**Background**

A schools supplier sells classroom electronics kits. Its customers already own micro:bit cards and 18650 cells. It needs a kit for a small two-wheel robot car that pupils aged ten and over build and then program. It expects to sell 3,000 kits a year.

**Goals**

- Drive at 0.4 m/s or more on a smooth floor until the cell is empty (3.0 V), and turn on the spot.
- Climb a 1 in 12 ramp and cross 2 mm mat edges without losing drive.
- Follow dark tape 20 mm wide on a light floor.
- Measure the distance to walls and boxes at least 150 mm high, from 50 mm to 2 m away, at any bearing up to 75° either side of straight ahead.
- Look friendly to a ten-year-old.
- Go together with cross-head screwdrivers and small spanners, without soldering or wet glue. No push or pull over 50 N. The wheels must come off again.

**Constraints**

- Storage tray space: 165 mm long, 155 mm wide, 150 mm high, with every moving part in any position. At most 500 g with the cell.
- Card: 51.6 x 42 mm, 1.6 mm thick, 80 edge contacts, plugged in by hand.
- Cell: one 18650, 18.4 x 65 mm, 3.7 V, 2.5 Ah, 10 A type, changed without tools. A cell put in backwards must do no harm.
- Charging in place overnight from a micro USB lead, 0.5 A.
- Indoor use on dry, dusty floors.
- Factory cost at most €25, without card and cell.
- The maker is a sheet-metal and plastics shop with a small electronics line. Its injection moulds open in one straight line, without side slides.

# The design

**What the floor asks of the drive**

I start with the weight. I aim for 430 g with the cell, so 4.2 N. If the weight sits 24 mm ahead of the axle and a ball carries the nose 82.5 mm ahead, the ball takes 24/82.5 = 29 %, or 1.2 N, and the tyres take the rest. Ball and tyre drag come to about 0.35 N, and a 1 in 12 ramp adds another 0.35 N. On a 32.5 mm tyre radius that is 0.7 x 32.5 / 2 = 11 mN m per wheel.

The plastic 1:48 gearmotor sold for hobby cars gives 26 mN m lasting and 78 mN m at stall, and turns at 170 rpm on 5 V. A steel-geared motor would last longer, but the cost aim rules it out. With 65 mm tyres the free speed is 170/60 x π x 65 = 0.58 m/s, and drag takes it to about 0.54 m/s. If the robot is stuck, each tyre slips at roughly 1.5 N x 0.8 x 32.5 mm = 39 mN m, half the stall torque, so the motors keep turning. It is above their lasting 26 mN m, though, so how long they bear the heat must be measured before release.

One ball at the nose isn't enough. Both motors at stall put 0.156 N m on the body, and the weight holds the nose down with only 4.2 N x 24 mm = 0.10 N m. On a grippy floor a hard start can lift the nose, so a second ball sits 28 mm behind the axle. It must stay off the ground otherwise, or it takes load from the tyres. I use the same caster twice. The front one hangs under the floor plate. The rear one passes through a window in that plate and sits on the box's lip, one sheet thickness higher.

The front ball then clears the tyres' ground plane by 0.9 mm and the rear one by 2.4 mm, and each rises another 0.15 mm before its seat takes load. With the nose down on its ball the rear gap is 2.57 + 1.05 x 28/82.5 = 2.9 mm, which is the edge the tyres can come down without losing their load. At the foot of a ramp the limit is 2.57/28 + 1.05/82.5 = 0.104 rad, or 6°, against 4.8° for 1 in 12.

**A box round the motors, the rest on its roof**

The frame could be a moulded tub or a folded box. At 3,000 a year, every €10,000 of tooling adds €3.30 to each of the first year's kits, so I fold it from laser-cut sheet. The box is 130 x 96 mm. It and its floor take about 400 cm² of 1.52 mm aluminium, which is 160 g. Steel of 0.8 mm would weigh 250 g, take the robot past 500 g and be too thin to tap. The box has six bends: four walls, and a lip at each end that takes the floor plate's screws.

The gearmotors bolt inside the side walls with 56 mm between them. The cell holder is 77.7 x 20.9 mm. It would fit lengthwise in that gap, but changing the cell would then mean unscrewing the floor. It goes across the top instead, on a 90 x 85 mm driver board that stands 10 mm above the deck. The card socket stands behind it, upright. The board's plugs are underneath, and the leads from inside the box come up through openings in the deck.

Brass standoffs screw straight into the deck. M3 in 1.52 mm gives only three turns of thread. That carries a circuit board, and it saves eight nuts that a pupil would have to hold inside the box.

The wheels sit outside the walls with 6 mm of air, which makes the car 138 mm wide. Hub and caster cup are moulded, in ABS and acetal, both in tools that open in one line. The hub pushes onto the shaft's flats. A plain tight socket would vary from loose to immovable with moulding tolerance, so the socket is 0.05 mm clear and a small crush rib on each flat does the gripping. I estimate 35 N on or off.

**Seeing the line and the walls**

Five infrared reflex sensors look down through the floor 55 mm ahead of the axle, so that steering swings the row across the tape. They are 13.8 mm apart, so 20 mm tape under the row always covers at least one.

For distance, a common ultrasonic module covers 20 mm to 4 m in a cone of about 15°. Fixed modules would need ten to cover 150°. One module on a micro servo costs far less and reaches 90° each way. The head weighs about 20 g; with all of it 25 mm from the axis, its inertia would be 1.3 x 10⁻⁵ kg m². Bringing it to 545°/s in 0.05 s takes about 2.5 mN m, and the servo can hold 50 mN m.

The servo hangs in an acrylic plate on 13 mm standoffs. The module's two round cans make good eyes, so an acrylic cat's face slips over them onto a foam pad. A small adapter board screwed to the servo horn carries the module's socket. A four-way ribbon runs from there to the driver board, with 66 mm of free span against 60 mm when taut at the end of the pan.

**Five volts from one cell**

Fed straight from the cell, the motors would slow with it: at 3.0 V the free speed is 0.58 x 3/5 = 0.35 m/s, under the target. So a boost converter holds 5 V. Its worst moment is all three drives starting together: 2.4 A for the wheels, 0.65 A for the servo, 0.24 A for the lamps and 0.16 A for sensors and logic, 3.45 A in all. The converter gives 3.7 A peak. I estimate 6.4 A from the cell at that instant.

A MOSFET blocks a reversed cell, also while USB is plugged in. USB feeds only the charger, at 0.3 A.

**The order a pupil follows**

The rear caster goes on first, its screws driven through two holes in the deck, then the standoffs and the gearmotors. The servo is screwed to its plate and the plate to its posts. The leads have loops, so the driver board is plugged while held above the box and then screwed down. The floor follows, with the front caster and line sensor already on it. Then come the adapter with its horn, the ribbon, the head, the wheels and the cell. Four screws open the floor again. The head unplugs and the wheels pull off.

**Against the brief**

- Speed: met by calculation, 0.54 m/s on the regulated 5 V. The wheels turn in opposite directions to turn on the spot.
- Ramp: met by calculation, up to 6°. It takes 11 of the 26 mN m.
- Edges: coming down, met up to 2.9 mm. Going up a 2 mm edge, the front ball needs 1.2 N x tan 48° = 1.3 N plus its friction in the cup, against about 2.4 N of tyre grip; to be tested.
- Tape: spacing met; the sensors' signal from about 11 mm above the floor is to be tested.
- Distance: met on the module's range and 90° of pan; soft surfaces, and smooth walls met at a slant, are to be tested.
- Friendly look: to be tested with pupils.
- Assembly: the tools suffice. The forces, about 35 N for a wheel and 20 N for a caster ball, are estimates to be tested.
- Size: met. 149 mm long with the head at its worst angle, 138 mm wide, about 131 mm high.
- Mass: 430 g by estimate, to be weighed.
- Card and cell: sizes met, with a 52 x 1.8 mm slot for the card and an 18.8 mm bay for the cell. The push on the card's 80 contacts isn't known and has to be measured against the 50 N. The cell lifts out by hand, and a reversed one is blocked.
- Charging: 2.5 Ah / 0.3 A is 8.3 h plus the taper at the end; overnight, to be tested.
- Dust: the caster cups have openings that let dirt fall out; to be tested.
- Cost: not costed, so the €25 is open until every piece is priced. The folded box, the single distance sensor, the plastic gearmotors and the shared caster serve it.

Some weak spots remain. The distance module stands on its four header pins, which bend at about 5 N on the eyes, and the eyes are the foremost point, so a hard run into a wall tilts the head. It needs a bracket, or a bumper ahead of the eyes, before release. Near the end of the charge the 5 V rail sags if all drives start at once: at 3.0 V they ask 7.8 A of the cell even with a lossless converter, and the converter is sure of only 7 A. The card's program must start them one after another. A cell run down to about 1 V no longer charges, and no lamp of its own reports a reversed cell. The servo's two nuts have no room for a socket wrench beside the case, so a fingertip holds them. The wheels have no encoders, so driving straight depends on how well the motors match.

design.py (build123d, millimetres) builds the pieces and their assembly, and ends with product, the parts list, where each made piece names the folder of its shop programs. Its other words: bodies: what moves as one, the first standing still; joins: how the copies of a body hold; joints: a tree, each at 0 in the pose drawn; holds_by: the pair that keeps a setting, or hand, or load; stops: copies that meet at the end of a range; rolls: how it runs on the floor; cables: drawn only; order: each copy with the way it comes from, and how far; show: about six seconds of the product at work; slack: loose by nature, but captive; along: threaded on before the wire is fixed; yearly: how many are made in a year; spec: the ratings, loads, sizes and flows of such a product; drives: what moves each axis; tools: tool points with their payload. Part 1 of 2:

FILE: design.py
"""KitiBot, a two-wheel classroom robot with a panning sonar head. The nose points to -x, and x = 0 is the axle."""
import math

from build123d import *


# ---- Box
SHEET = 1.52                                # stock gauge nearest to 1.5
BEND_R = SHEET
NOSE_X, TAIL_X, BOX_W = -89, 41, 96
FLOOR_Z, DECK_Z, AXLE_Z = 16, 53, 32.5      # underside of the floor plate, top of the deck, wheel axis
SHELL_Z = FLOOR_Z + SHEET
BOX_L, BOX_X, BOX_H = TAIL_X - NOSE_X, (NOSE_X + TAIL_X) / 2, DECK_Z - SHELL_Z
CORNER_GAP, RELIEF_R, RELIEF_IN = 3.4, 1.3, 3.7     # the walls end this far short of the corners; round relief in the deck
LIP_W = 16                                  # inward lips at both ends
FLOOR_SCREW_IN, FLOOR_SCREW_Y = 8, 25       # the floor screws go into threads in the lips
LIP_HOLE_D, ACCESS_D = 5.5, 6.5             # room for the front caster's screw heads; a driver's way through the deck to the rear caster's
FLOOR_PROUD, FLOOR_CORNER_R = 0.5, 3
M3, M3_CLEAR, M2_CLEAR = 3, 3.4, 2.2
PUSH_FIT = 0.04                             # grip of the bought plugs and horn
SMILEY_Z, SMILEY_NOSE_D = 34.5, 8           # the other sizes of the smiley count from its nose
SMILEY_EYE, SMILEY_EYE_D = (9.2, 4.1), 5
SMILEY_MOUTH, SMILEY_MOUTH_W = ((-12.8, 0.5), (0, -8.9), (12.8, 0.5)), 1.8
SMILEY_BROW, SMILEY_BROW_W = ((4.9, 8.9), (9.1, 10.3), (13.3, 8.9)), 1.6
SPARE_X, SPARE_Z, SPARE_D, SPARE_PITCH, SPARE_SCREW_D = -64.3, 30.8, 7, 18, 3
SHAFT_HOLE_D, PIP_HOLE_D = 8, 4.4
LUG_HOLE_D = 6
SLOT_X, SLOT_L, SLOT_W = -7, 35, 5.5        # deck slot for the line sensor and servo leads
PORT_X, PORT_D = -30, 20                    # deck hole for the motor leads
SERVO_WINDOW, LEAD_NOTCH = (24, 13), (29.6, 6)      # deck window under the servo, with a notch at each end
SPARE_FRONT_TAPS = ((-73.3, 31), (-63.6, 31))
SPARE_REAR_TAPS = ((9, 15), (33, 15), (33, 26))

# ---- Gearmotor: TT type, 1:48; it hangs below its mounting face with the shaft along z
GEAR_TAIL, GEAR_NOSE, GEAR_H, GEAR_T, GEAR_CORNER_R = 11.3, -25.7, 22.4, 18.6, 5
GEAR_TAB_L, GEAR_TAB_T = 5, 2.6
NECK_END, NECK_T = -37.5, 17
GEAR_BOLT_X, GEAR_BOLT_PITCH = -20.5, 17.5
PIP_X, PIP_D, PIP_H = -11, 4, 1.5
LUG_X, LUG_L, LUG_W, LUG_H = -30.3, 1.6, 4, 1.8
CASE_SCREW, CASE_SCREW_D = (-22.8, 5), 3.6
CASE_PINS, CASE_PIN_D = ((-24, 9.5), (-6, 9.8), (7.5, 8.2)), 1.4
SEAM_W, SEAM_DEPTH = 0.3, 0.2
SHAFT_D, SHAFT_FLATS, SHAFT_OUT, SHAFT_FLAT_L, JOURNAL_D = 5.4, 3.7, 9, 7.5, 7
CAN_D, CAN_T, CAN_NOSE, CAN_END, CAP_END, CAP_BOSS = 20, 15, -27.5, -47.5, -51.5, 1.4
TERMINAL_X, TERMINAL_Y, TERMINAL_H = -49.5, 6, 2.5
STRAP_W, STRAP_T = 9, 0.8
WALL_Y = BOX_W / 2 - SHEET                  # inside of the side walls

# ---- Wheel; z = 0 is its outer face
WHEEL_Y, WHEEL_W, TYRE_R, RIM_R = 69, 15, AXLE_Z, 27.2
HUB_WALL, DRAFT = 2, 1
SLOPE = math.tan(math.radians(DRAFT))
DISH_TOP_R, DISH_FLOOR_R, DISH_DEPTH = 23.6, 22, 3.4
PAD_R, PAD_H = 7.5, 1
EGGS, EGG_FROM, EGG_TO, EGG_SMALL_R, EGG_BIG_R, EGG_SIDE_R = 8, 10.8, 20.7, 2.9, 3.7, 9
EGG_DEPTH, EGG_COLLAR = 4.5, 1.2
BOSS_D, BOSS_END, BOSS_CORE_D = 8.5, 20, 3.2
SOCKET_FLOOR = WHEEL_Y - WALL_Y - SHAFT_OUT
SOCKET_PLAY, LEAD_IN = 0.05, 0.4            # the socket is this much larger than the shaft
CRUSH_R, CRUSH_H = 0.4, 0.1                 # only a crush rib on each flat grips the shaft, by this much: about 35 N on or off
BAND_R, BAND_W, BAND_RIBS, RIB_T = 29.7, 9.8, 16, 1.3       # ribs under the tread that locate the tyre
TYRE_STRETCH, TYRE_PLAY = 0.8, 0.1          # the bore's radius is this much under the rim's; play round the ribs
SHOULDER_R, TREAD_DEPTH = 31.7, 0.8
TREAD_BLOCKS, TREAD_GROOVE_W, TREAD_GROOVE_L, TREAD_POCKET = 30, 1.2, 5.8, (3, 3)
TREAD_LINES, TREAD_LINE_W = (-3.2, 0, 3.2), 0.8

# ---- Caster; z = 0 is the ball's centre
BALL_D, BALL_PLAY, BALL_BARB = 12, 0.15, 0.3
CASTER_LIFT = 0.9                           # the front ball clears the tyres' ground plane, and the nose dips onto it
BALL_Z = BALL_D / 2 + CASTER_LIFT
FRONT_CASTER_X = -82.5
# The rear cup passes through the floor plate and sits on the lip, a sheet higher: the tyres bear up to a 2.9 mm edge or a 6 degree ramp
REAR_CASTER_X, REAR_BALL_Z, CUP_PLAY = 28, BALL_Z + SHEET, 0.6
SEAT_R = BALL_D / 2 + BALL_PLAY
LIP_ROOT, LIP_TIP = (SEAT_R + 0.1, -1), (BALL_D / 2 - BALL_BARB, -2.2)
LIP_ANGLES, SLIT_ANGLES = (45, 225), (135, 315)     # two slits part the rim into two jaws with a lip each: the ball snaps in at about 20 N
CUP_R, CUP_WALL, CUP_TOP, CUP_BOTTOM = 7.7, 1.4, FLOOR_Z - BALL_Z, -3
CUP_BEVEL = (0.6, 1.8)
EAR_Y, EAR_R, EAR_BOTTOM = 7.5, 2.3, -0.5
CASTER_SCREW_D, CASTER_HOLE_D, CASTER_PILOT_D, CASTER_PILOT_L = 2.2, 2.4, 1.75, 7.1
CUP_WINDOW_W, CUP_WINDOW_Z = 2.9, 3.5       # width and height of the sill
SHUT_OFF = 3                                # the edges of windows and slits lean this much, as the mould's halves shut on each other there
CUP_LIP_W = 2.1
CUP_WELL_Z = 5.6

# ---- Servo: SG90 type; it stands on its tabs with the shaft on the z axis
ACRYLIC, PLATE_SIZE, PLATE_CORNER_R, PLATE_X = 3, 34, 3.5, -68
PLATE_POST_L, PLATE_POST_PITCH = 13, (19, 26.6)
PLATE_WINDOW = (23, 12.5)                   # seat of a 9 g micro servo
PLATE_NOTCH = (0.8, 3.2)                    # the servo's lead passes here as the case goes in
PLATE_Z = DECK_Z + PLATE_POST_L
SERVO_Z = PLATE_Z + ACRYLIC
SERVO_L, SERVO_W, SERVO_BELOW, SERVO_ABOVE, SERVO_DOME = 22.6, 11.8, 15.9, 6.2, 10.6
SERVO_TAB_L, SERVO_TAB_T, SERVO_HOLE_PITCH = 32.4, 2, 28
SERVO_LOBE_X, SERVO_LOBE_D = 6, 5.5
SERVO_MID = (SERVO_L - SERVO_W) / 2         # from the shaft to the middle of the case
SERVO_LEAD_Z = 57
SERVO_CASE_SCREWS, SERVO_CASE_SCREW_D = (19, 8.2), 2.2
SPLINE_D, SPLINE_TEETH, SPLINE_DEPTH, SPLINE_TOP, SPLINE_BORE = 4.8, 21, 0.25, 13.6, 6      # 21-tooth micro servo spline
PAN_X = PLATE_X - SERVO_MID
HORN_HUB_D, HORN_H, HORN_WEB, HORN_T, HORN_REACH, HORN_TIP_D = 7, 3.6, 1, 1.5, 14, 4
HORN_HOLES, HORN_HOLE_D = (6.5, 8.5, 10.5, 12.5, 14.5), 1.2
HORN_SCREW_Y = HORN_HOLES[1]
HORN_Z = SERVO_Z + SPLINE_TOP + HORN_WEB    # top of the horn

# ---- Head; the face's sizes count from the middle between its eyes
PCB = 1.6
FACE_X, EYE_Z, EYE_PITCH = -90.5, 104.5, 26.5
EYE_D, EYE_L, EYE_MESH_D, EYE_PLAY = 16, 12, 13.2, 0.4
MESH_WIRES, MESH_PITCH = 11, 1.1
TAPE, TAPE_Z = (8, 10, 1), -1               # double-sided foam pad between the cans, which keeps the face on
FACE_BROW, FACE_EAR_ROOT, FACE_EAR_TIP = 13.8, 7.2, (15.6, 27.2)
FACE_TEMPLE, FACE_CHEEK, FACE_JOWL, FACE_JAW, FACE_CHIN = (26.1, 10.5), (28.9, -6.5), (27.6, -13.5), (24.5, -18.8), -29.1
FACE_TIP_R, FACE_ROOT_R = 0.8, 4
WHISKERS, WHISKER_W = (((18, -12.7), (31, -8.7)), ((17, -18.5), (30, -15.2))), 2.2
FACE_NOSE_Z, FACE_NOSE, FACE_LIP_W = -12.1, (6.4, 3.4), 2.4
FACE_MOUTH, FACE_MOUTH_W = ((0, -18.7), (4, -19.6), (8.7, -18.1)), 1.6
CRYSTAL_Z, CRYSTAL, CRYSTAL_H, CRYSTAL_PLAY = 7.9, (10.2, 3.7), 3.5, 0.25
SONAR_X = FACE_X + ACRYLIC + TAPE[2]        # front of the sonar's board
SONAR_SIZE, SONAR_HOLES = (45, 20), (40, 16.5)      # HC-SR04 board
HEADER_PITCH, HEADER_PIN, HEADER_SOCKET_H, HEADER_GRIP_L, HEADER_DRILL = 2.54, 0.64, 8.5, 6, 1     # 0.1 inch header
SONAR_PIN_Z, SONAR_PIN_BACK = -8.5, 4
ADAPTER_FRONT, ADAPTER_BACK, ADAPTER_W, ADAPTER_CORNER_R = -12.3, 16.5, 24, 1.5
ADAPTER_SCREW_D = 2                         # the horn's own screw clamps the adapter; two small screws clock it
ADAPTER_SOCKET_X = 11.3
ADAPTER_HEADER_X = SONAR_X + PCB + SONAR_PIN_BACK - PAN_X
ADAPTER_TOP = HORN_Z + PCB

# ---- Driver board and what stands on it
POST_AF, POST_STUD, POST_BORE = 4.7, 6, 6   # M3 standoffs
BOARD_POST_L, BOARD_FRONT, BOARD_BACK, BOARD_W, BOARD_CORNER_R, BOARD_HOLE_D = 10, -49, 41, 85, 2, 3.2
BOARD_FRONT_POST = (-45, 33.5)
BOARD_REAR_POST = (16, 26)
BOARD_Z = DECK_Z + BOARD_POST_L
BOARD_TOP = BOARD_Z + PCB
HOLDER_X, HOLDER_L, HOLDER_W, HOLDER_H, HOLDER_END = -31, 77.7, 20.9, 21.6, 2
HOLDER_SCOOP = ((0, 7.2), (10, 7.2), (13.5, 11.2), (24, 11.2), (28, 15), (35, 15), (36, HOLDER_H))
HOLDER_PIN_PITCH, HOLDER_PIN_D, HOLDER_DRILL, HOLDER_SCREW_PITCH = 72.9, 1.3, 1.57, 55.61       # land pattern of the BH-18650-PC
HOLDER_SINK_Z, HOLDER_SINK_D = 1.4, 5.5     # rim of the two countersinks in the cradle
HOLDER_SCREW_D, HOLDER_SCREW_L, SUNK_HEAD_D, SUNK_HEAD_H = 2.5, 8, 4.7, 1.5     # ISO 7046: the heads lie sunk in the cradle, clear of the cell
HOLDER_SCREW_Z = HOLDER_SINK_Z - (HOLDER_SINK_D - HOLDER_SCREW_D) / 2 + SUNK_HEAD_H
HOLDER_RIVET_Z, HOLDER_SLOT = 17.5, (2.5, 10)
CELL_D, CELL_L, CELL_Z = 18.4, 65, 11       # 18650 cell that the user fits; the holder is sold empty
CRADLE_D = 18.8                             # bay for an 18650 cell
CONTACT_W, CONTACT_T, CONTACT_PRESS, HOLDER_BARB = 6, 0.3, 0.2, 0.35
CARD_X, CARD_BASE, CARD_TOWER = 29.6, (10, 60, 5.6), (5, 55, 10.8)
CARD_SLOT, CARD_WAYS, CARD_PITCH = (1.8, 52, 7.5), 40, 1.27     # micro:bit card edge, 51.6 x 1.6; the card is sold separately
CARD_TAIL_OUT = 6.3
SWITCH_AT, SWITCH_BODY, SWITCH_TRAVEL, KNOB = (33.5, -38.5), (8.6, 4.4, 4.4), 2, (2, 4, 2)
SWITCH_PINS, SWITCH_LEGS = (3, 2, 0.9), (2, 8.2, 1.5)       # number, pitch and drill: an OS102011MA1Q's pins and frame legs go through the board
USB_Y, USB_BODY = 36, (7.5, 5, 2.5)         # USB micro-B, Molex 105017-0001
USB_OUT, USB_FLANGE = 0.7, 0.3              # its flared mouth overhangs the board's edge
USB_PEG, USB_PEG_DRILL, USB_LEG, USB_LEG_SLOT = (2.5, 2.35), 0.85, (3.5, -0.35), (1.3, 0.6)     # its shell's four legs go through the board
USB_X = BOARD_BACK + USB_OUT - USB_BODY[1] / 2
PH_PITCH, PH_DEPTH, PH_TOP_H, PH_SIDE_H, PH_SIDE_L = 2, 5, 6.6, 5.5, 6      # JST PH, surface mount
PH_POCKET_T, PH_POCKET_L, PH_PIN, PLUG_OUT = 3.2, 4.6, 0.5, 2.6
PH_TAIL, PH_TAB, PH_EAR = (0.5, 2, 0.25), (0.3, 2.4, 2.2), 0.9      # solder tails, the tab at each end that anchors it, and the step over that tab
EXPANSION_XS = (-18.7, -1.3, 16.1)
EXPANSION_Y = -BOARD_W / 2 + PH_SIDE_L / 2 + 0.8
SONAR_SOCKET_AT = (-28, -17)
MOTOR_SOCKET_Y, LINE_SOCKET_Y, SERVO_HEADER_Y = 4.2, -5, 11.5
SERVO_PLUG_L, SERVO_PLUG_KEY, SERVO_HEADER_BASE = 14, 0.8, 2.5      # JR servo plug
SERVO_SHROUD, SERVO_PLUG_PLAY = (4.6, 9.7, 9), 0.15

# ---- Line sensor, on the floor plate; its other sizes count from the middle eye
LINE_X = -55                                # ahead of the axle, so that steering swings the row across the line
LINE_EYES, LINE_PITCH, LINE_WINDOW = 5, 13.8, (7.5, 6)
LINE_SCREW_Y = 1.5 * LINE_PITCH
LINE_FRONT, LINE_BACK, LINE_W, LINE_SOCKET_X = -15, 9, 66, -9
REFLEX_BODY, REFLEX_LEADS, REFLEX_LEAD_D, REFLEX_DRILL = (6.4, 4.9, 6.5), (2.8, 2.54), 0.5, 0.8     # ITR20001/T
WASHER_T = 0.5
LINE_Z = SHELL_Z + WASHER_T

UP = (Align.CENTER, Align.CENTER, Align.MIN)
DOWN = (Align.CENTER, Align.CENTER, Align.MAX)


def both_sides(*spots):
    """Each (x, y) on the left and on the right of the centre line."""
    return [(x, side * y) for x, y in spots for side in (-1, 1)]


def row(count, pitch):
    """Evenly spaced places about zero."""
    return [(k - (count - 1) / 2) * pitch for k in range(count)]


PLATE_POSTS = both_sides(*((PLATE_X + dx, PLATE_POST_PITCH[1] / 2) for dx in row(2, PLATE_POST_PITCH[0])))
BOARD_POSTS = both_sides(BOARD_FRONT_POST, BOARD_REAR_POST)
DECK_TAPS = PLATE_POSTS + BOARD_POSTS + both_sides(*SPARE_FRONT_TAPS, *SPARE_REAR_TAPS)
FLOOR_SCREWS = both_sides((NOSE_X + FLOOR_SCREW_IN, FLOOR_SCREW_Y), (TAIL_X - FLOOR_SCREW_IN, FLOOR_SCREW_Y))
FRONT_CASTER_SCREWS, REAR_CASTER_SCREWS = both_sides((FRONT_CASTER_X, EAR_Y)), both_sides((REAR_CASTER_X, EAR_Y))
HOLDER_SCREWS = both_sides((HOLDER_X, HOLDER_SCREW_PITCH / 2))
LINE_SCREWS = both_sides((0, LINE_SCREW_Y))
RELIEFS = both_sides((NOSE_X + RELIEF_IN, BOX_W / 2 - RELIEF_IN), (TAIL_X - RELIEF_IN, BOX_W / 2 - RELIEF_IN))


# ---------------------------------------------------------------- Box

def smiley():
    """The openings in the front wall, about the nose."""
    with BuildSketch() as sketch:
        Circle(SMILEY_NOSE_D / 2)
        SlotArc(Edge.make_three_point_arc(*SMILEY_MOUTH), SMILEY_MOUTH_W)
        for side in (-1, 1):
            with Locations((side * SMILEY_EYE[0], SMILEY_EYE[1])):
                Circle(SMILEY_EYE_D / 2)
            SlotArc(Edge.make_three_point_arc(*((side * a, b) for a, b in SMILEY_BROW)), SMILEY_BROW_W)
    return sketch.sketch


def side_openings():
    """The holes in a side wall, about the axle."""
    with BuildSketch() as sketch:
        for x, d in ((0, SHAFT_HOLE_D), (PIP_X, PIP_HOLE_D), (LUG_X, LUG_HOLE_D)):
            with Locations((x, 0)):
                Circle(d / 2)
        with Locations(*both_sides((GEAR_BOLT_X, GEAR_BOLT_PITCH / 2))):
            Circle(M3_CLEAR / 2)
        with Locations((SPARE_X, SPARE_Z - AXLE_Z)):
            Circle(SPARE_D / 2)
            with GridLocations(SPARE_PITCH, 0, 2, 1):
                Circle(SPARE_SCREW_D / 2)
    return sketch.sketch


def deck_openings():
    """Cable ways, driver's ways and corner reliefs in the deck."""
    with BuildSketch() as sketch:
        with Locations((PLATE_X, 0)):
            RectangleRounded(*SERVO_WINDOW, 1)
            RectangleRounded(*LEAD_NOTCH, 1)
        with Locations((PORT_X, 0)):
            Circle(PORT_D / 2)
        with Locations((SLOT_X, 0)):
            SlotOverall(SLOT_L, SLOT_W, rotation=90)
        with Locations(*REAR_CASTER_SCREWS):
            Circle(ACCESS_D / 2)
        with Locations(*RELIEFS):
            Circle(RELIEF_R)
    return sketch.sketch


def make_shell():
    """Deck, four walls and two lips, folded from one blank; z = 0 is the underside of the lips."""
    with BuildPart() as shell:
        with BuildSketch(Plane.YZ.offset(BOX_X)) as channel:                # deck and side walls
            Rectangle(BOX_W, BOX_H, align=(Align.CENTER, Align.MIN))
            fillet(channel.vertices().group_by(Axis.Y)[-1], BEND_R + SHEET)
            Rectangle(BOX_W - 2 * SHEET, BOX_H - SHEET, align=(Align.CENTER, Align.MIN), mode=Mode.SUBTRACT)
            fillet(channel.vertices().filter_by_position(Axis.Y, BOX_H - SHEET - 0.1, BOX_H - SHEET + 0.1), BEND_R)
        extrude(amount=BOX_L / 2 - CORNER_GAP, both=True)
        with BuildSketch(Plane.XZ):                                         # end walls and lips
            with Locations((BOX_X, BOX_H / 2)):
                RectangleRounded(BOX_L, BOX_H, BEND_R + SHEET)
                RectangleRounded(BOX_L - 2 * SHEET, BOX_H - 2 * SHEET, BEND_R, mode=Mode.SUBTRACT)
            with Locations((BOX_X, 0)):
                Rectangle(BOX_L - 2 * LIP_W, 4 * SHEET, mode=Mode.SUBTRACT)
        extrude(amount=BOX_W / 2 - CORNER_GAP, both=True)
        extrude(Plane.XY.offset(BOX_H) * deck_openings(), amount=-2 * SHEET, dir=(0, 0, 1), mode=Mode.SUBTRACT)
        front = Plane((NOSE_X, 0, SMILEY_Z - SHELL_Z), x_dir=(0, 1, 0), z_dir=(1, 0, 0))
        extrude(front * smiley(), amount=SHEET, both=True, mode=Mode.SUBTRACT)
        extrude(Plane.XZ.shift_origin((0, 0, AXLE_Z - SHELL_Z)) * side_openings(), amount=BOX_W, both=True, mode=Mode.SUBTRACT)
        with BuildSketch(Plane.XY.offset(BOX_H - SHEET)):                   # M3 threads in the deck
            with Locations(*DECK_TAPS):
                Circle(M3 / 2)
        extrude(amount=SHEET, mode=Mode.SUBTRACT)
        with BuildSketch():                                                 # holes in the lips
            with Locations(*FLOOR_SCREWS):
                Circle(M3 / 2)
            with Locations(*FRONT_CASTER_SCREWS):
                Circle(LIP_HOLE_D / 2)
            with Locations(*REAR_CASTER_SCREWS):
                Circle(CASTER_HOLE_D / 2)
        extrude(amount=SHEET, mode=Mode.SUBTRACT)
    return shell.part


def make_floor_plate():
    with BuildPart() as plate:
        with BuildSketch():
            with Locations((BOX_X, 0)):
                RectangleRounded(BOX_L + 2 * FLOOR_PROUD, BOX_W + 2 * FLOOR_PROUD, FLOOR_CORNER_R)
            with Locations(*FLOOR_SCREWS):
                Circle(M3_CLEAR / 2, mode=Mode.SUBTRACT)
            with Locations(*FRONT_CASTER_SCREWS):
                Circle(CASTER_HOLE_D / 2, mode=Mode.SUBTRACT)
            with Locations((REAR_CASTER_X, 0)):                             # window for the rear caster
                Circle(CUP_R + CUP_PLAY, mode=Mode.SUBTRACT)
                SlotCenterToCenter(2 * EAR_Y, 2 * (EAR_R + CUP_PLAY), rotation=90, mode=Mode.SUBTRACT)
            with Locations((LINE_X, 0)):                                    # line sensor's windows and screws
                with GridLocations(0, LINE_PITCH, 1, LINE_EYES):
                    RectangleRounded(*LINE_WINDOW, 0.5, mode=Mode.SUBTRACT)
                with Locations(*LINE_SCREWS):
                    Circle(M3_CLEAR / 2, mode=Mode.SUBTRACT)
        extrude(amount=SHEET)
    return plate.part


# ---------------------------------------------------------------- Wheel drive

def flatted(d, flats):
    """A circle with two flats, which face along y."""
    with BuildSketch() as sketch:
        Circle(d / 2)
        Rectangle(d, flats, mode=Mode.INTERSECT)
    return sketch.sketch


def motor_plane(x):
    """A plane across the motor's axis."""
    return Plane((x, 0, -GEAR_T / 2), x_dir=(0, 1, 0), z_dir=(1, 0, 0))


def sunk_screw_head(d):
    """What is cut from a bought case's face to show a cross-head screw in its counterbore; z = 0 is that face."""
    with BuildPart() as recess:
        Cylinder(d / 2 + 0.15, d / 2, align=DOWN)
        with Locations((0, 0, -0.2)):
            Cylinder(d / 2, d, align=DOWN, mode=Mode.SUBTRACT)
        with PolarLocations(0, 2, angular_range=180):
            Box(0.55 * d, 0.13 * d, 0.3 * d, align=DOWN)
    return recess.part


def make_gearbox():
    screw_head = sunk_screw_head(CASE_SCREW_D)
    with BuildPart() as case:
        with BuildSketch() as outline:
            with Locations((GEAR_NOSE, 0)):
                Rectangle(GEAR_TAIL - GEAR_NOSE, GEAR_H, align=(Align.MIN, Align.CENTER))
            fillet(outline.vertices().group_by(Axis.X)[-1], GEAR_CORNER_R)
            with Locations(*both_sides((GEAR_BOLT_X, GEAR_BOLT_PITCH / 2))):
                Circle(M3 / 2 + 0.1, mode=Mode.SUBTRACT)
        extrude(amount=-GEAR_T)
        with BuildSketch(Plane.XY.offset(-GEAR_T / 2)):                     # seam between the two halves of the case
            Rectangle(4 * GEAR_H, 2 * GEAR_H)
            with Locations((GEAR_TAIL - SEAM_DEPTH, 0)):
                RectangleRounded(2 * GEAR_H, GEAR_H - 2 * SEAM_DEPTH, GEAR_CORNER_R - SEAM_DEPTH, align=(Align.MAX, Align.CENTER), mode=Mode.SUBTRACT)
        extrude(amount=SEAM_W / 2, both=True, mode=Mode.SUBTRACT)
        with Locations(*both_sides(CASE_SCREW)):
            add(screw_head, mode=Mode.SUBTRACT)
        with Locations(*both_sides(*CASE_PINS)):
            Hole(CASE_PIN_D / 2, 2)
        extrude(motor_plane(NECK_END) * flatted(GEAR_H - 0.2, NECK_T), amount=GEAR_NOSE - NECK_END)
        extrude(motor_plane(NECK_END) * flatted(CAN_D, CAN_T), amount=CAN_NOSE - NECK_END, mode=Mode.SUBTRACT)
        with Locations((LUG_X, 0, -GEAR_T / 2)):                            # a lug for the strap on each flat of the neck
            for turn in (0, 180):
                with Locations(Rot(turn, 0, 0) * Pos(0, 0, NECK_T / 2)):
                    Box(LUG_L, LUG_W, LUG_H, align=UP)
        with Locations((GEAR_TAIL + GEAR_TAB_L / 2, 0, -GEAR_T / 2)):       # end tab
            Box(GEAR_TAB_L, GEAR_TAB_L, GEAR_TAB_T)
            Cylinder(1.4, GEAR_TAB_T, mode=Mode.SUBTRACT)
        with Locations((PIP_X, 0, 0)):
            Cylinder(PIP_D / 2, PIP_H, align=UP)
        chamfer(case.edges().group_by(Axis.Z)[-1], LEAD_IN)
        Cylinder(JOURNAL_D / 2 + 0.05, GEAR_T - 2, align=DOWN, mode=Mode.SUBTRACT)      # plain bearing of the output shaft
    return case.part


def make_output_shaft():
    with BuildPart() as shaft:
        with Locations((0, 0, SHAFT_OUT - SHAFT_FLAT_L)):
            Cylinder(JOURNAL_D / 2, GEAR_T - 2.1 + SHAFT_OUT - SHAFT_FLAT_L, align=DOWN)
        extrude(Plane.XY.offset(SHAFT_OUT - SHAFT_FLAT_L) * flatted(SHAFT_D, SHAFT_FLATS), amount=SHAFT_FLAT_L)
        chamfer(shaft.edges().group_by(Axis.Z)[-1], 0.3)
    return shaft.part


def make_motor():
    """130-size brushed motor: can, end cap and two solder tags, which face inboard."""
    with BuildPart() as motor:
        extrude(motor_plane(CAP_END) * flatted(CAN_D, CAN_T), amount=CAN_NOSE - CAP_END)
        chamfer(motor.edges().group_by(Axis.X)[0], 0.8)
        seam = flatted(CAN_D + 1, CAN_T + 1) - flatted(CAN_D - 0.6, CAN_T - 0.6)        # between can and end cap
        extrude(motor_plane(CAN_END) * seam, amount=0.3, mode=Mode.SUBTRACT)
        with Locations(motor_plane(CAP_END)):
            Cylinder(5, CAP_BOSS, align=DOWN)
        with Locations(*((x, y, -(GEAR_T + CAN_T) / 2) for x, y in both_sides((TERMINAL_X, TERMINAL_Y)))):
            Box(2, 0.4, TERMINAL_H, align=DOWN)
    return motor.part


def make_motor_strap():
    end = CAP_END - CAP_BOSS
    with BuildPart() as strap:
        with BuildSketch(Plane.XZ) as loop:
            with Locations((end - STRAP_T, -GEAR_T / 2)):
                Rectangle(LUG_X + 3 - end + STRAP_T, NECK_T + 2 * STRAP_T, align=(Align.MIN, Align.CENTER))
            with Locations((end, -GEAR_T / 2)):
                Rectangle(-end, NECK_T, align=(Align.MIN, Align.CENTER), mode=Mode.SUBTRACT)
            fillet(loop.vertices().group_by(Axis.X)[0], 2 + STRAP_T)
            fillet(loop.vertices().filter_by_position(Axis.X, end - 0.1, end + 0.1), 2)
        extrude(amount=STRAP_W / 2, both=True)
        with Locations((LUG_X + LUG_L / 2, 0, -GEAR_T / 2)):                # eyes that hook over the lugs
            Box(2 * LUG_L, LUG_W + 1, 2 * GEAR_T, align=(Align.MAX, Align.CENTER, Align.CENTER), mode=Mode.SUBTRACT)
    return strap.part


def egg(grow=0.0):
    """One hole of the hub, on the x axis: four tangent arcs."""
    small, big = Vector(EGG_FROM + EGG_SMALL_R, 0), Vector(EGG_TO - EGG_BIG_R, 0)
    a, b, span = EGG_SIDE_R - EGG_SMALL_R, EGG_SIDE_R - EGG_BIG_R, big.X - small.X
    along = (a * a - b * b + span * span) / (2 * span)
    centre = small + Vector(along, -math.sqrt(a * a - along * along))
    p, q = (centre + (c - centre).normalized() * (EGG_SIDE_R + grow) for c in (small, big))
    with BuildSketch() as sketch:
        with BuildLine():
            ThreePointArc((p.X, -p.Y), (EGG_FROM - grow, 0), p)
            RadiusArc(p, q, EGG_SIDE_R + grow)
            ThreePointArc(q, (EGG_TO + grow, 0), (q.X, -q.Y))
            RadiusArc((q.X, -q.Y), (p.X, -p.Y), EGG_SIDE_R + grow)
        make_face()
    return sketch.sketch


def egg_plug(grow, top, bottom):
    """A drafted solid of the egg's outline, which narrows downward."""
    narrow = (top - bottom) * SLOPE
    return loft([Pos(0, 0, top) * egg(grow), Pos(0, 0, bottom) * egg(grow - narrow)], mode=Mode.PRIVATE)


def make_hub():
    mid, back = -WHEEL_W / 2, -DISH_DEPTH - HUB_WALL
    band_r, band_edge = RIM_R + BAND_W / 2 * SLOPE, mid + BAND_W / 2
    collar = egg_plug(EGG_COLLAR, back + 0.5, -DISH_DEPTH - EGG_DEPTH)
    hole = egg_plug(0, -DISH_DEPTH + 0.5, -DISH_DEPTH - EGG_DEPTH - 0.5)
    with BuildPart() as hub:
        with BuildSketch(Plane.XZ) as section:
            Polygon((0, PAD_H - DISH_DEPTH), (PAD_R - PAD_H, PAD_H - DISH_DEPTH), (PAD_R + PAD_H, -DISH_DEPTH),     # centre pad
                    (DISH_FLOOR_R, -DISH_DEPTH), (DISH_TOP_R, 0), (RIM_R, 0),                                       # dish and lip
                    (RIM_R, band_edge), (band_r, mid + RIB_T / 2), (BAND_R, mid + RIB_T / 2),                       # tyre seats and middle rib
                    (BAND_R, mid - RIB_T / 2), (band_r, mid - RIB_T / 2), (RIM_R, -WHEEL_W - band_edge),
                    (RIM_R, -WHEEL_W), (RIM_R - HUB_WALL + 0.25, -WHEEL_W), (RIM_R - HUB_WALL, -3),                # inside of the rim
                    (RIM_R - HUB_WALL - 1, -3), (RIM_R - HUB_WALL - 2, back),
                    (PAD_R + PAD_H, back), (PAD_R - PAD_H, back + PAD_H),                                           # back of the pad, boss
                    (BOSS_D / 2, back + PAD_H), (BOSS_D / 2 - (BOSS_END + back) * SLOPE, -BOSS_END), (0, -BOSS_END), align=None)
            for r, z, radius in ((DISH_TOP_R, 0, 1.5), (DISH_FLOOR_R, -DISH_DEPTH, 1.8), (RIM_R, 0, 0.5), (RIM_R, -WHEEL_W, 0.5),
                                 (PAD_R - PAD_H, PAD_H - DISH_DEPTH, 3), (PAD_R + PAD_H, -DISH_DEPTH, 3), (BOSS_D / 2, back + PAD_H, 0.6),
                                 (RIM_R - HUB_WALL, -3, 0.5)):
                fillet(section.vertices().sort_by_distance((r, z, 0))[0], radius)
        revolve(axis=Axis.Z)
        with BuildSketch(Plane.XY.offset(mid)):                             # cross ribs under the tread
            with PolarLocations((RIM_R - 0.5 + BAND_R - 0.1) / 2, BAND_RIBS, 180 / BAND_RIBS):
                Rectangle(BAND_R - 0.1 - RIM_R + 0.5, RIB_T)
        extrude(amount=band_edge - mid, both=True, taper=DRAFT)
        with PolarLocations(0, EGGS):
            add(collar)
            add(hole, mode=Mode.SUBTRACT)
        socket = flatted(SHAFT_D + SOCKET_PLAY, SHAFT_FLATS + SOCKET_PLAY)  # for the TT gearmotor's shaft
        extrude(Plane.XY.offset(-BOSS_END) * socket, amount=BOSS_END - SOCKET_FLOOR, mode=Mode.SUBTRACT)
        chamfer(hub.faces().sort_by(Axis.Z)[0].inner_wires()[0].edges(), LEAD_IN)
        with Locations(*((x, y, -SOCKET_FLOOR) for x, y in both_sides((0, SHAFT_FLATS / 2 - CRUSH_H + CRUSH_R)))):
            rib_l = BOSS_END - SOCKET_FLOOR - 4 * LEAD_IN
            Cylinder(CRUSH_R, rib_l, align=DOWN)
            with Locations((0, 0, -rib_l)):
                Cone(CRUSH_R - 2 * CRUSH_H, CRUSH_R, 2 * LEAD_IN, align=DOWN)
        with Locations((0, 0, -SOCKET_FLOOR)):                              # the boss is cored beyond the socket
            Cone(BOSS_CORE_D / 2, BOSS_CORE_D / 2 - 0.15, SOCKET_FLOOR + back + PAD_H, align=UP, mode=Mode.SUBTRACT)
    return hub.part


def make_tyre():
    """A U-section ring with a block tread; z = 0 is its middle plane."""
    half, bore = WHEEL_W / 2, RIM_R - TYRE_STRETCH
    room_r, room_z = BAND_R + TYRE_PLAY, BAND_W / 2 + TYRE_PLAY
    with BuildPart() as tyre:
        with BuildSketch(Plane.XZ):
            with BuildLine():
                ThreePointArc((SHOULDER_R, -half), (TYRE_R, 0), (SHOULDER_R, half))
                Polyline((SHOULDER_R, half), (RIM_R, half), (bore, half - TYRE_STRETCH), (bore, room_z), (room_r, room_z),
                         (room_r, -room_z), (bore, -room_z), (bore, TYRE_STRETCH - half), (RIM_R, -half), (SHOULDER_R, -half))
            make_face()
            with Locations(*((TYRE_R, z) for z in TREAD_LINES)):            # grooves round the tread
                Rectangle(2 * TREAD_DEPTH, TREAD_LINE_W, mode=Mode.SUBTRACT)
        revolve(axis=Axis.Z)
        for length, width, turn, floor in ((TREAD_GROOVE_L, TREAD_GROOVE_W, 0, SHOULDER_R - TREAD_DEPTH / 2),
                                           (*TREAD_POCKET, 180 / TREAD_BLOCKS, SHOULDER_R - TREAD_DEPTH * 0.75)):
            with BuildSketch(Plane.XY.offset(half - length), Plane.XY.offset(-half)):   # cross grooves, then shoulder pockets
                with PolarLocations(floor + 1, TREAD_BLOCKS, turn + 90):
                    Rectangle(2, width)
            extrude(amount=length, mode=Mode.SUBTRACT)
    return tyre.part


# ---------------------------------------------------------------- Caster

def radial_planes(angles):
    return [Plane.XZ.rotated((0, 0, angle)) for angle in angles]


def cup_body():
    """The cup's outside with its two ears, the ball's seat, and two lips that keep the ball in."""
    foot_r = CUP_R - (CUP_TOP - CUP_BOTTOM - CUP_BEVEL[1]) * SLOPE
    knee = (foot_r, CUP_BOTTOM + CUP_BEVEL[1])
    with BuildPart() as cup:
        with BuildSketch(Plane.XZ) as section:
            Polygon((0, CUP_BOTTOM), (foot_r - CUP_BEVEL[0], CUP_BOTTOM), knee, (CUP_R, CUP_TOP), (0, CUP_TOP), align=None)
            fillet(section.vertices().sort_by_distance((*knee, 0))[0], 3)
        revolve(axis=Axis.Z)
        with Locations(*((x, y, CUP_TOP) for x, y in both_sides((0, EAR_Y)))):
            Cone(EAR_R - (CUP_TOP - EAR_BOTTOM) * SLOPE, EAR_R, CUP_TOP - EAR_BOTTOM, align=DOWN)
        with BuildSketch(Plane.XZ):
            with BuildLine():
                CenterArc((0, 0), SEAT_R, 0, 90)
                Polyline((0, SEAT_R), (0, CUP_BOTTOM), (SEAT_R - CUP_BOTTOM * SLOPE, CUP_BOTTOM), (SEAT_R, 0))
            make_face()
        revolve(axis=Axis.Z, mode=Mode.SUBTRACT)
        with BuildSketch(*radial_planes(LIP_ANGLES)):                       # the lips' undersides lead the ball in
            Polygon(LIP_ROOT, LIP_TIP, (LIP_TIP[0], LIP_TIP[1] - 0.2), (SEAT_R, CUP_BOTTOM), (SEAT_R + 0.3, CUP_BOTTOM),
                    (SEAT_R + 0.3, LIP_ROOT[1]), align=None)
        extrude(amount=CUP_LIP_W / 2, both=True)
    return cup.part


def cup_windows():
    """A window from the top face down to each lip, and two slits that run on through the rim; dirt falls out through them."""
    inner, outer = SEAT_R - 2.3, CUP_R + 2
    top_w = CUP_WINDOW_W + 2 * (CUP_TOP - CUP_WINDOW_Z) * math.tan(math.radians(SHUT_OFF))
    with BuildPart() as blades:
        with BuildSketch(Plane.XY.offset(CUP_TOP)):
            for angle in LIP_ANGLES + SLIT_ANGLES:
                with PolarLocations((inner + outer) / 2, 1, angle):
                    Rectangle(outer - inner, top_w)
        extrude(amount=CUP_BOTTOM - CUP_TOP, taper=SHUT_OFF)
        with BuildSketch(*radial_planes(LIP_ANGLES)):                       # the windows end at their sills and on the lips
            Polygon((outer, CUP_WINDOW_Z), (LIP_ROOT[0] + 0.1, CUP_WINDOW_Z), LIP_ROOT, LIP_TIP, (inner, LIP_TIP[1]),
                    (inner, CUP_BOTTOM), (outer, CUP_BOTTOM), align=None)
        extrude(amount=top_w / 2, both=True, mode=Mode.SUBTRACT)
    return blades.part


def cup_well():
    """The cup is cored from above, round the screw bosses"""
    well_r, dome_top = CUP_R - CUP_WALL, SEAT_R + CUP_WALL
    bosses = [(x, y, CUP_TOP) for x, y in both_sides((0, EAR_Y))]
    with BuildPart() as well:
        with BuildSketch(Plane.XZ):
            Polygon((0, dome_top), (2.5, dome_top), (well_r - 1.3, CUP_WELL_Z), (well_r - 0.1, CUP_WELL_Z), (well_r, CUP_TOP), (0, CUP_TOP), align=None)
        revolve(axis=Axis.Z)
        with Locations(*bosses):
            Cone(EAR_R + CUP_TOP * SLOPE, EAR_R, CUP_TOP, align=DOWN, mode=Mode.SUBTRACT)
            Cone(CASTER_PILOT_D / 2 - 0.07, CASTER_PILOT_D / 2, CASTER_PILOT_L, align=DOWN)
    return well.part


def make_caster_cup():
    body, well, windows = cup_body(), cup_well(), cup_windows()
    with BuildPart() as cup:
        add(body)
        add(well, mode=Mode.SUBTRACT)
        add(windows, mode=Mode.SUBTRACT)
    return cup.part


def make_ball():
    with BuildPart() as ball:
        Sphere(BALL_D / 2)
    return ball.part


# ---------------------------------------------------------------- Pan joint

def make_servo_plate():
    with BuildPart() as plate:
        with BuildSketch():
            RectangleRounded(PLATE_SIZE, PLATE_SIZE, PLATE_CORNER_R)
            RectangleRounded(*PLATE_WINDOW, 0.8, mode=Mode.SUBTRACT)
            RectangleRounded(PLATE_WINDOW[0] + 2 * PLATE_NOTCH[0], PLATE_NOTCH[1], 0.5, mode=Mode.SUBTRACT)     # at both ends: it fits either way round
            with GridLocations(*PLATE_POST_PITCH, 2, 2):
                Circle(M3_CLEAR / 2, mode=Mode.SUBTRACT)
            SlotCenterToCenter(SERVO_HOLE_PITCH, M2_CLEAR, mode=Mode.SUBTRACT)      # the servo's screws stand in open slots, so no thin web cracks
        extrude(amount=ACRYLIC)
    return plate.part


def make_servo_case():
    screw_head = sunk_screw_head(SERVO_CASE_SCREW_D)
    with BuildPart() as case:
        with BuildSketch(Plane.XY.offset(-SERVO_BELOW)):
            with Locations((SERVO_MID, 0)):
                RectangleRounded(SERVO_L, SERVO_W, 1)
        extrude(amount=SERVO_BELOW + SERVO_ABOVE)
        for z in (-SERVO_BELOW + 4, -1.5):                                  # seams between the three parts of the case
            with BuildSketch(Plane.XY.offset(z)):
                with Locations((SERVO_MID, 0)):
                    Rectangle(SERVO_L + 1, SERVO_W + 1)
                    RectangleRounded(SERVO_L - 0.4, SERVO_W - 0.4, 0.8, mode=Mode.SUBTRACT)
            extrude(amount=0.3, mode=Mode.SUBTRACT)
        with Locations(Pos(SERVO_MID, 0, -SERVO_BELOW) * Rot(180, 0, 0)):   # four screws close the case from below
            with GridLocations(*SERVO_CASE_SCREWS, 2, 2):
                add(screw_head, mode=Mode.SUBTRACT)
        with BuildSketch():                                                 # tabs with keyhole slots
            with Locations((SERVO_MID, 0)):
                RectangleRounded(SERVO_TAB_L, SERVO_W, 1)
                with GridLocations(SERVO_HOLE_PITCH, 0, 2, 1):
                    Circle(M2_CLEAR / 2, mode=Mode.SUBTRACT)
                with GridLocations(SERVO_TAB_L - 1, 0, 2, 1):
                    Rectangle(2, 1.1, mode=Mode.SUBTRACT)
        extrude(amount=SERVO_TAB_T)
        with BuildSketch(Plane.XY.offset(SERVO_ABOVE)):                     # dome over the output gear, lobe over the pin
            Circle(SERVO_W / 2 - 0.1)
            with Locations((SERVO_LOBE_X, 0)):
                Circle(SERVO_LOBE_D / 2)
        extrude(amount=SERVO_DOME - SERVO_ABOVE)
        chamfer(case.edges().group_by(Axis.Z)[-1], 0.3)
        with Locations((0, 0, SERVO_DOME)):                                 # plain bearing of the output
            Cylinder(SPLINE_D / 2 + 0.05, SERVO_DOME, align=DOWN, mode=Mode.SUBTRACT)
    return case.part


def spline(d=SPLINE_D):
    radii = (d / 2, d / 2 - SPLINE_DEPTH)
    with BuildSketch() as sketch:
        Polygon(*(Vector(radii[k % 2], 0).rotate(Axis.Z, 180 * k / SPLINE_TEETH) for k in range(2 * SPLINE_TEETH)), align=None)
    return sketch.sketch


def make_servo_output():
    with BuildPart() as output:
        with Locations((0, 0, 0.1)):
            Cylinder(SPLINE_D / 2, SERVO_DOME, align=UP)
        extrude(Plane.XY.offset(SERVO_DOME) * spline(), amount=SPLINE_TOP - SERVO_DOME)
        with Locations((0, 0, SPLINE_TOP)):
            Hole(1, SPLINE_BORE)
    return output.part


def make_horn():
    """Double-arm horn; z = 0 is its top."""
    with BuildPart() as horn:
        with BuildSketch():
            Polygon(*((a * w / 2, a * b * y) for a in (1, -1) for w, b, y in
                      ((HORN_TIP_D, -1, HORN_REACH), (HORN_HUB_D - 0.4, 1, 0), (HORN_TIP_D, 1, HORN_REACH))), align=None)
            with Locations(*both_sides((0, HORN_REACH))):
                Circle(HORN_TIP_D / 2)
            with Locations(*both_sides(*((0, y) for y in HORN_HOLES))):
                Circle(HORN_HOLE_D / 2, mode=Mode.SUBTRACT)
        extrude(amount=-HORN_T)
        Cylinder(HORN_HUB_D / 2, HORN_H, align=DOWN)
        extrude(Plane.XY.offset(-HORN_H) * spline(SPLINE_D - PUSH_FIT), amount=HORN_H - HORN_WEB, mode=Mode.SUBTRACT)
        Hole(M2_CLEAR / 2)
    return horn.part


# ---------------------------------------------------------------- Head

def make_adapter_board():
    with BuildPart() as board:
        with BuildSketch():
            with Locations(((ADAPTER_FRONT + ADAPTER_BACK) / 2, 0)):
                RectangleRounded(ADAPTER_BACK - ADAPTER_FRONT, ADAPTER_W, ADAPTER_CORNER_R)
            Circle(M2_CLEAR / 2, mode=Mode.SUBTRACT)
            with Locations(*both_sides((0, HORN_SCREW_Y))):
                Circle(ADAPTER_SCREW_D / 2, mode=Mode.SUBTRACT)
            with Locations(*((ADAPTER_HEADER_X, y) for y in row(4, HEADER_PITCH))):
                Circle(HEADER_DRILL / 2, mode=Mode.SUBTRACT)
        extrude(amount=PCB)
    return board.part


def make_sonar_socket():
    with BuildPart() as socket:
        Box(HEADER_PITCH, 4 * HEADER_PITCH, HEADER_SOCKET_H, align=UP)
        with GridLocations(0, HEADER_PITCH, 1, 4):
            Box(0.4, HEADER_PIN, PCB + 1, align=DOWN)
            with Locations((0, 0, HEADER_SOCKET_H)):
                Box(HEADER_PIN - PUSH_FIT, HEADER_PIN - PUSH_FIT, HEADER_GRIP_L, align=DOWN, mode=Mode.SUBTRACT)
    return socket.part


def make_sonar_board():
    """The sonar's pieces lie with the cans along +z and the ears' side along +y; z = 0 is the board's front."""
    with BuildPart() as board:
        with BuildSketch():
            Rectangle(*SONAR_SIZE)
            with GridLocations(*SONAR_HOLES, 2, 2):
                Circle(0.9, mode=Mode.SUBTRACT)
        extrude(amount=-PCB)
        with Locations(*((x, 1, -PCB) for x in row(3, 14))):                # its three chips
            Box(3.9, 8.7, 1.5, align=DOWN)
    return board.part


def make_sonar_can():
    with BuildPart() as can:
        Cylinder(EYE_D / 2, EYE_L, align=UP)
        fillet(can.edges().sort_by(Axis.Z)[-1], 0.5)
        with Locations((0, 0, EYE_L)):
            Hole(EYE_MESH_D / 2, 0.8)
    return can.part


def make_sonar_mesh():
    with BuildPart() as mesh:
        with Locations((0, 0, EYE_L - 0.8)):
            Cylinder(EYE_MESH_D / 2, 0.4, align=UP)
        with BuildSketch(Plane.XY.offset(EYE_L - 0.4)):                     # its weave
            with GridLocations(MESH_PITCH, MESH_PITCH, MESH_WIRES, 1):
                Rectangle(MESH_PITCH / 3, EYE_D)
            with GridLocations(MESH_PITCH, MESH_PITCH, 1, MESH_WIRES):
                Rectangle(EYE_D, MESH_PITCH / 3)
        extrude(amount=-0.15, mode=Mode.SUBTRACT)
    return mesh.part


def make_sonar_crystal():
    with BuildPart() as crystal:
        with BuildSketch():
            SlotOverall(*CRYSTAL)
        extrude(amount=CRYSTAL_H)
        fillet(crystal.edges().group_by(Axis.Z)[-1], 0.5)
    return crystal.part


def make_sonar_header():
    """Four right-angle pins in a strip."""
    tip = ADAPTER_TOP + HEADER_SOCKET_H - HEADER_GRIP_L - EYE_Z
    with BuildPart() as header:
        with Locations((0, SONAR_PIN_Z, -PCB)):
            Box(4 * HEADER_PITCH, HEADER_PITCH, HEADER_PITCH, align=DOWN)
            with GridLocations(HEADER_PITCH, 0, 4, 1):
                Box(HEADER_PIN, HEADER_PIN, SONAR_PIN_BACK + HEADER_PIN / 2, align=DOWN)
                with Locations((0, 0, -SONAR_PIN_BACK)):
                    Box(HEADER_PIN, SONAR_PIN_Z - tip, HEADER_PIN, align=(Align.CENTER, Align.MAX, Align.CENTER))
    return header.part


def make_face_pad():
    with BuildPart() as pad:
        Box(*TAPE, align=UP)
    return pad.part


def make_cat_face():
    def other(spot):
        return -spot[0], spot[1]

    root = (FACE_EAR_ROOT, FACE_BROW)
    with BuildPart() as face:
        with BuildSketch() as outline:
            with BuildLine():
                Polyline(other(FACE_EAR_TIP), other(root), root, FACE_EAR_TIP)
                for arc in ((FACE_EAR_TIP, FACE_TEMPLE, FACE_CHEEK), (FACE_CHEEK, FACE_JOWL, FACE_JAW)):
                    ThreePointArc(*arc)
                    ThreePointArc(*map(other, arc))
                ThreePointArc(FACE_JAW, (0, FACE_CHIN), other(FACE_JAW))
            make_face()
            fillet(outline.vertices().group_by(Axis.Y)[-1], FACE_TIP_R)
            fillet(outline.vertices().filter_by_position(Axis.Y, FACE_BROW - 0.1, FACE_BROW + 0.1), FACE_ROOT_R)
            with GridLocations(EYE_PITCH, 0, 2, 1):                         # slip over the 16 mm cans of an HC-SR04
                Circle((EYE_D + EYE_PLAY) / 2, mode=Mode.SUBTRACT)
            with Locations((0, CRYSTAL_Z)):
                SlotOverall(*(size + 2 * CRYSTAL_PLAY for size in CRYSTAL), mode=Mode.SUBTRACT)
            with Locations((0, FACE_NOSE_Z)):
                SlotOverall(*FACE_NOSE, mode=Mode.SUBTRACT)
                Rectangle(FACE_LIP_W, FACE_NOSE_Z - FACE_MOUTH[0][1] + 0.4, align=(Align.CENTER, Align.MAX), mode=Mode.SUBTRACT)
            for side in (-1, 1):
                SlotArc(Edge.make_three_point_arc(*((side * a, b) for a, b in FACE_MOUTH)), FACE_MOUTH_W, mode=Mode.SUBTRACT)
                for whisker in WHISKERS:
                    SlotArc(Edge.make_line(*((side * a, b) for a, b in whisker)), WHISKER_W, mode=Mode.SUBTRACT)
        extrude(amount=ACRYLIC, dir=(0, 0, 1))
    return face.part

# ---------------------------------------------------------------- Boards and their fittings

def make_driver_board():
    with BuildPart() as board:
        with BuildSketch():
            with Locations(((BOARD_FRONT + BOARD_BACK) / 2, 0)):
                RectangleRounded(BOARD_BACK - BOARD_FRONT, BOARD_W, BOARD_CORNER_R)
            with Locations(*BOARD_POSTS, *HOLDER_SCREWS):
                Circle(BOARD_HOLE_D / 2, mode=Mode.SUBTRACT)
            for count, pitch, drill in (SWITCH_PINS, SWITCH_LEGS):
                with Locations(*((SWITCH_AT[0] + x, SWITCH_AT[1]) for x in row(count, pitch))):
                    Circle(drill / 2, mode=Mode.SUBTRACT)
            with Locations((USB_X, USB_Y)):
                with Locations(*both_sides((-USB_PEG[1], USB_PEG[0]))):
                    Circle(USB_PEG_DRILL / 2, mode=Mode.SUBTRACT)
                with Locations(*both_sides((-USB_LEG[1], USB_LEG[0]))):
                    SlotOverall(*USB_LEG_SLOT, mode=Mode.SUBTRACT)
            with Locations(*both_sides((HOLDER_X, HOLDER_PIN_PITCH / 2))):
                Circle(HOLDER_DRILL / 2, mode=Mode.SUBTRACT)
            with Locations(*((SLOT_X, SERVO_HEADER_Y + y) for y in row(3, HEADER_PITCH))):
                Circle(HEADER_DRILL / 2, mode=Mode.SUBTRACT)
        extrude(amount=PCB)
    return board.part


def make_cell_holder():
    """Holder for one 18650 cell, which lies along y."""
    with BuildPart() as holder:
        with BuildSketch():
            RectangleRounded(HOLDER_W, HOLDER_L, 1)
        extrude(amount=HOLDER_H)
        with BuildSketch(Plane.YZ):                                         # scooped sides, for the fingers
            Polygon(*((-y, z) for y, z in HOLDER_SCOOP[:0:-1]), *HOLDER_SCOOP[1:], align=None)
        extrude(amount=HOLDER_W, both=True, mode=Mode.SUBTRACT)
        with BuildSketch(Plane.XZ):                                         # cradle
            with Locations((0, CELL_Z + (CRADLE_D - CELL_D) / 2)):
                Circle(CRADLE_D / 2)
                Rectangle(CELL_D - 2 * HOLDER_BARB, HOLDER_H, align=(Align.CENTER, Align.MIN))
        extrude(amount=HOLDER_L / 2 - HOLDER_END, both=True, mode=Mode.SUBTRACT)
        with Locations(*both_sides((0, HOLDER_SCREW_PITCH / 2))):           # countersunk fixing holes
            with Locations((0, 0, HOLDER_SINK_Z)):
                CounterSinkHole(BOARD_HOLE_D / 2, HOLDER_SINK_D / 2, HOLDER_SINK_Z, 90)
                Cylinder(HOLDER_SINK_D / 2, CELL_Z, align=UP, mode=Mode.SUBTRACT)
        for turn in (0, 180):
            with Locations(Rot(0, 0, turn) * Pos(0, HOLDER_L / 2, 0)):
                Box(HOLDER_SLOT[0], 2 * (HOLDER_END + 1.2), HOLDER_SLOT[1], align=UP, mode=Mode.SUBTRACT)       # way for the pin
                with GridLocations(HOLDER_W * 0.42, 0, 2, 1):
                    Box(0.6, 0.6, HOLDER_H, align=UP, mode=Mode.SUBTRACT)
                with Locations((0, 0, HOLDER_RIVET_Z)):
                    Cylinder(0.8, 2 * HOLDER_END, rotation=(90, 0, 0), mode=Mode.SUBTRACT)
    return holder.part


def make_cell_contact():
    """Leaf spring with its rivet and solder pin, at the holder's +y end"""
    wall, tip = HOLDER_L / 2 - HOLDER_END, CELL_L / 2 - CONTACT_PRESS
    with BuildPart() as contact:
        with BuildSketch(Plane.YZ):
            Polygon((wall, 4), (wall, 20), (wall - 1, 20), (tip, CELL_Z + 1.5), (tip, CELL_Z - 1.5), (tip + 1.5, 6.5),
                    (tip + 1.5 + CONTACT_T, 6.6), (tip + CONTACT_T, CELL_Z - 1.4), (tip + CONTACT_T, CELL_Z + 1.4),
                    (wall - 0.8, 20 - CONTACT_T), (wall - CONTACT_T, 20 - CONTACT_T), (wall - CONTACT_T, 4), align=None)
        extrude(amount=CONTACT_W / 2, both=True)
        with Locations((0, HOLDER_PIN_PITCH / 2, 5)):
            Cylinder(HOLDER_PIN_D / 2, 5 + PCB + 1.2, align=DOWN)
        with Locations(Plane((0, wall, HOLDER_RIVET_Z), z_dir=(0, 1, 0))):
            Cylinder(0.8, HOLDER_END, align=UP)
            with Locations((0, 0, HOLDER_END)):
                Cone(1.5, 1, 0.4, align=UP)
    return contact.part


def make_cell():
    with BuildPart() as cell:
        Cylinder(CELL_D / 2, CELL_L - 1.2, align=UP)
        chamfer(cell.edges().filter_by(GeomType.CIRCLE), 0.4)
        Cylinder(3.3, CELL_L, align=UP)
    return cell.part


def make_card_socket():
    with BuildPart() as socket:
        Box(*CARD_BASE, align=UP)
        Box(*CARD_TOWER, align=UP)
        with Locations((0, 0, CARD_TOWER[2])):
            Box(*CARD_SLOT, align=DOWN, mode=Mode.SUBTRACT)
        chamfer(socket.faces().sort_by(Axis.Z)[-1].inner_wires()[0].edges(), 0.6)
        with GridLocations(CARD_BASE[0], 0, 2, 1):                          # room for the solder tails
            Box(4, CARD_WAYS * CARD_PITCH + 0.4, 2.4, align=UP, mode=Mode.SUBTRACT)
    return socket.part


def make_card_contacts():
    """One row of solder tails, on the socket's +x side."""
    inner = CARD_BASE[0] / 2 - 2
    with BuildPart() as tails:
        with BuildSketch(*(Plane.XZ.offset(y - 0.25) for y in row(CARD_WAYS, CARD_PITCH))):
            Polygon((inner, 2.4), (inner, 2.1), (inner + 1.5, 2.1), (inner + 1.5, 0), (CARD_TAIL_OUT, 0), (CARD_TAIL_OUT, 0.3),
                    (inner + 1.8, 0.3), (inner + 1.8, 2.4), align=None)
        extrude(amount=0.5)
        with Locations((inner + 0.2, 0, 2.4)):
            Box(0.4, CARD_WAYS * CARD_PITCH, 0.3, align=DOWN)
    return tails.part


def make_switch_body():
    with BuildPart() as body:
        Box(*SWITCH_BODY, align=UP)
        with Locations((0, -SWITCH_BODY[1] / 2, SWITCH_BODY[2] / 2)):
            Box(KNOB[0] + SWITCH_TRAVEL, 2 * KNOB[0], KNOB[2] + 0.1, mode=Mode.SUBTRACT)
        for count, pitch, drill in (SWITCH_PINS, SWITCH_LEGS):
            with GridLocations(pitch, 0, count, 1):
                Box(0.4, drill - 0.3, PCB + 1.2, align=DOWN)
    return body.part


def make_switch_knob():
    with BuildPart() as knob:
        with Locations((0, -SWITCH_BODY[1] / 2 + KNOB[0] - 0.05, SWITCH_BODY[2] / 2)):
            Box(KNOB[0], KNOB[0] + KNOB[1], KNOB[2], align=(Align.CENTER, Align.MAX, Align.CENTER))
        chamfer(knob.edges().group_by(Axis.Y)[0], 0.3)
    return knob.part


def make_usb_socket():
    """USB micro-B receptacle; its mouth faces -y."""
    width, depth, high = USB_BODY
    with BuildPart() as socket:
        with BuildSketch(Plane.XZ.offset(-depth / 2)) as mouth:
            Rectangle(width, high, align=(Align.CENTER, Align.MIN))
            chamfer(mouth.vertices().group_by(Axis.Y)[0], 0.9)
        extrude(amount=depth)
        with Locations((0, -depth / 2, high / 2)):                          # flared mouth
            Box(width + 2 * USB_FLANGE, USB_FLANGE, high + 2 * USB_FLANGE, align=(Align.CENTER, Align.MIN, Align.CENTER))
        for (x, y), size in ((USB_PEG, (0.6, 0.25)), (USB_LEG, (0.25, 0.9))):       # legs of the shell
            with Locations((-x, y, high / 2), (x, y, high / 2)):
                Box(*size, high / 2 + 1.2, align=DOWN)
        with BuildSketch(Plane.XZ.offset(depth / 2)) as way:
            with Locations((0, high / 2)):
                Rectangle(6.9, 1.85)
                chamfer(way.vertices().group_by(Axis.Y)[0], 0.75)
                with Locations((0, 0.3)):
                    Rectangle(5, 0.6, mode=Mode.SUBTRACT)
        extrude(amount=-3.5, mode=Mode.SUBTRACT)
    return socket.part


def ph_width(ways):
    return (ways - 1) * PH_PITCH + 6


def ph_pocket(ways, grip=0.0):
    """The keyed section that a PH plug and its socket share: the key faces -y."""
    with BuildSketch() as sketch:
        Rectangle(ph_width(ways) - 3 + grip, PH_POCKET_T + grip)
        Rectangle(ph_width(ways) - 5.5, PH_POCKET_T / 2 + 0.6, align=(Align.CENTER, Align.MAX))
        with GridLocations(PH_PITCH, 0, ways, 1):
            Rectangle(PH_PIN - grip, PH_PIN - grip, mode=Mode.SUBTRACT)
    return sketch.sketch


def ph_top_socket(ways):
    with BuildPart() as socket:
        Box(ph_width(ways), PH_DEPTH, PH_TOP_H, align=UP)
        extrude(Plane.XY.offset(PH_TOP_H - PH_POCKET_L) * ph_pocket(ways), amount=PH_POCKET_L, mode=Mode.SUBTRACT)
        with Locations((0, 0, PH_TOP_H)):                                   # a slit in each end wall
            with GridLocations(ph_width(ways) - 1.4, 0, 2, 1):
                Box(1.8, 1, PH_POCKET_L, align=DOWN, mode=Mode.SUBTRACT)
        with GridLocations(ph_width(ways) + PH_TAB[0], 0, 2, 1):
            Box(*PH_TAB, align=UP)
        with Locations(*((x, (PH_DEPTH + PH_TAIL[1]) / 2) for x in row(ways, PH_PITCH))):
            Box(*PH_TAIL, align=UP)
    return socket.part


def ph_side_socket(ways):
    """Its mouth faces -y."""
    with BuildPart() as socket:
        Box(ph_width(ways), PH_SIDE_L, PH_SIDE_H, align=UP)
        extrude(Plane((0, PH_POCKET_L - PH_SIDE_L / 2, PH_SIDE_H / 2), x_dir=(1, 0, 0), z_dir=(0, -1, 0)) * ph_pocket(ways),
                amount=PH_POCKET_L, mode=Mode.SUBTRACT)
        with Locations((0, 0, PH_TAB[2])):                                  # the ends step down to the tabs
            with GridLocations(ph_width(ways) - PH_EAR, 0, 2, 1):
                Box(PH_EAR, PH_SIDE_L, PH_SIDE_H, align=UP, mode=Mode.SUBTRACT)
        with Locations(*((x, (PH_SIDE_L + PH_TAIL[1]) / 2) for x in row(ways, PH_PITCH))):
            Box(*PH_TAIL, align=UP)
    return socket.part


def ph_plug(ways):
    """z = 0 is the socket's mouth."""
    with BuildPart() as plug:
        extrude(Plane.XY.offset(-PH_POCKET_L) * ph_pocket(ways, PUSH_FIT), amount=PH_POCKET_L + PLUG_OUT - 1)
        with Locations((0, 0, PLUG_OUT)):                                   # flange to pull on, with a way for each wire
            Box(ph_width(ways) - 2, PH_POCKET_T + 1.2, 1, align=DOWN)
            with GridLocations(PH_PITCH, 0, ways, 1):
                Box(1.5, 1.5, 0.5, align=DOWN, mode=Mode.SUBTRACT)
    return plug.part


def make_motor_socket():
    return ph_top_socket(2)
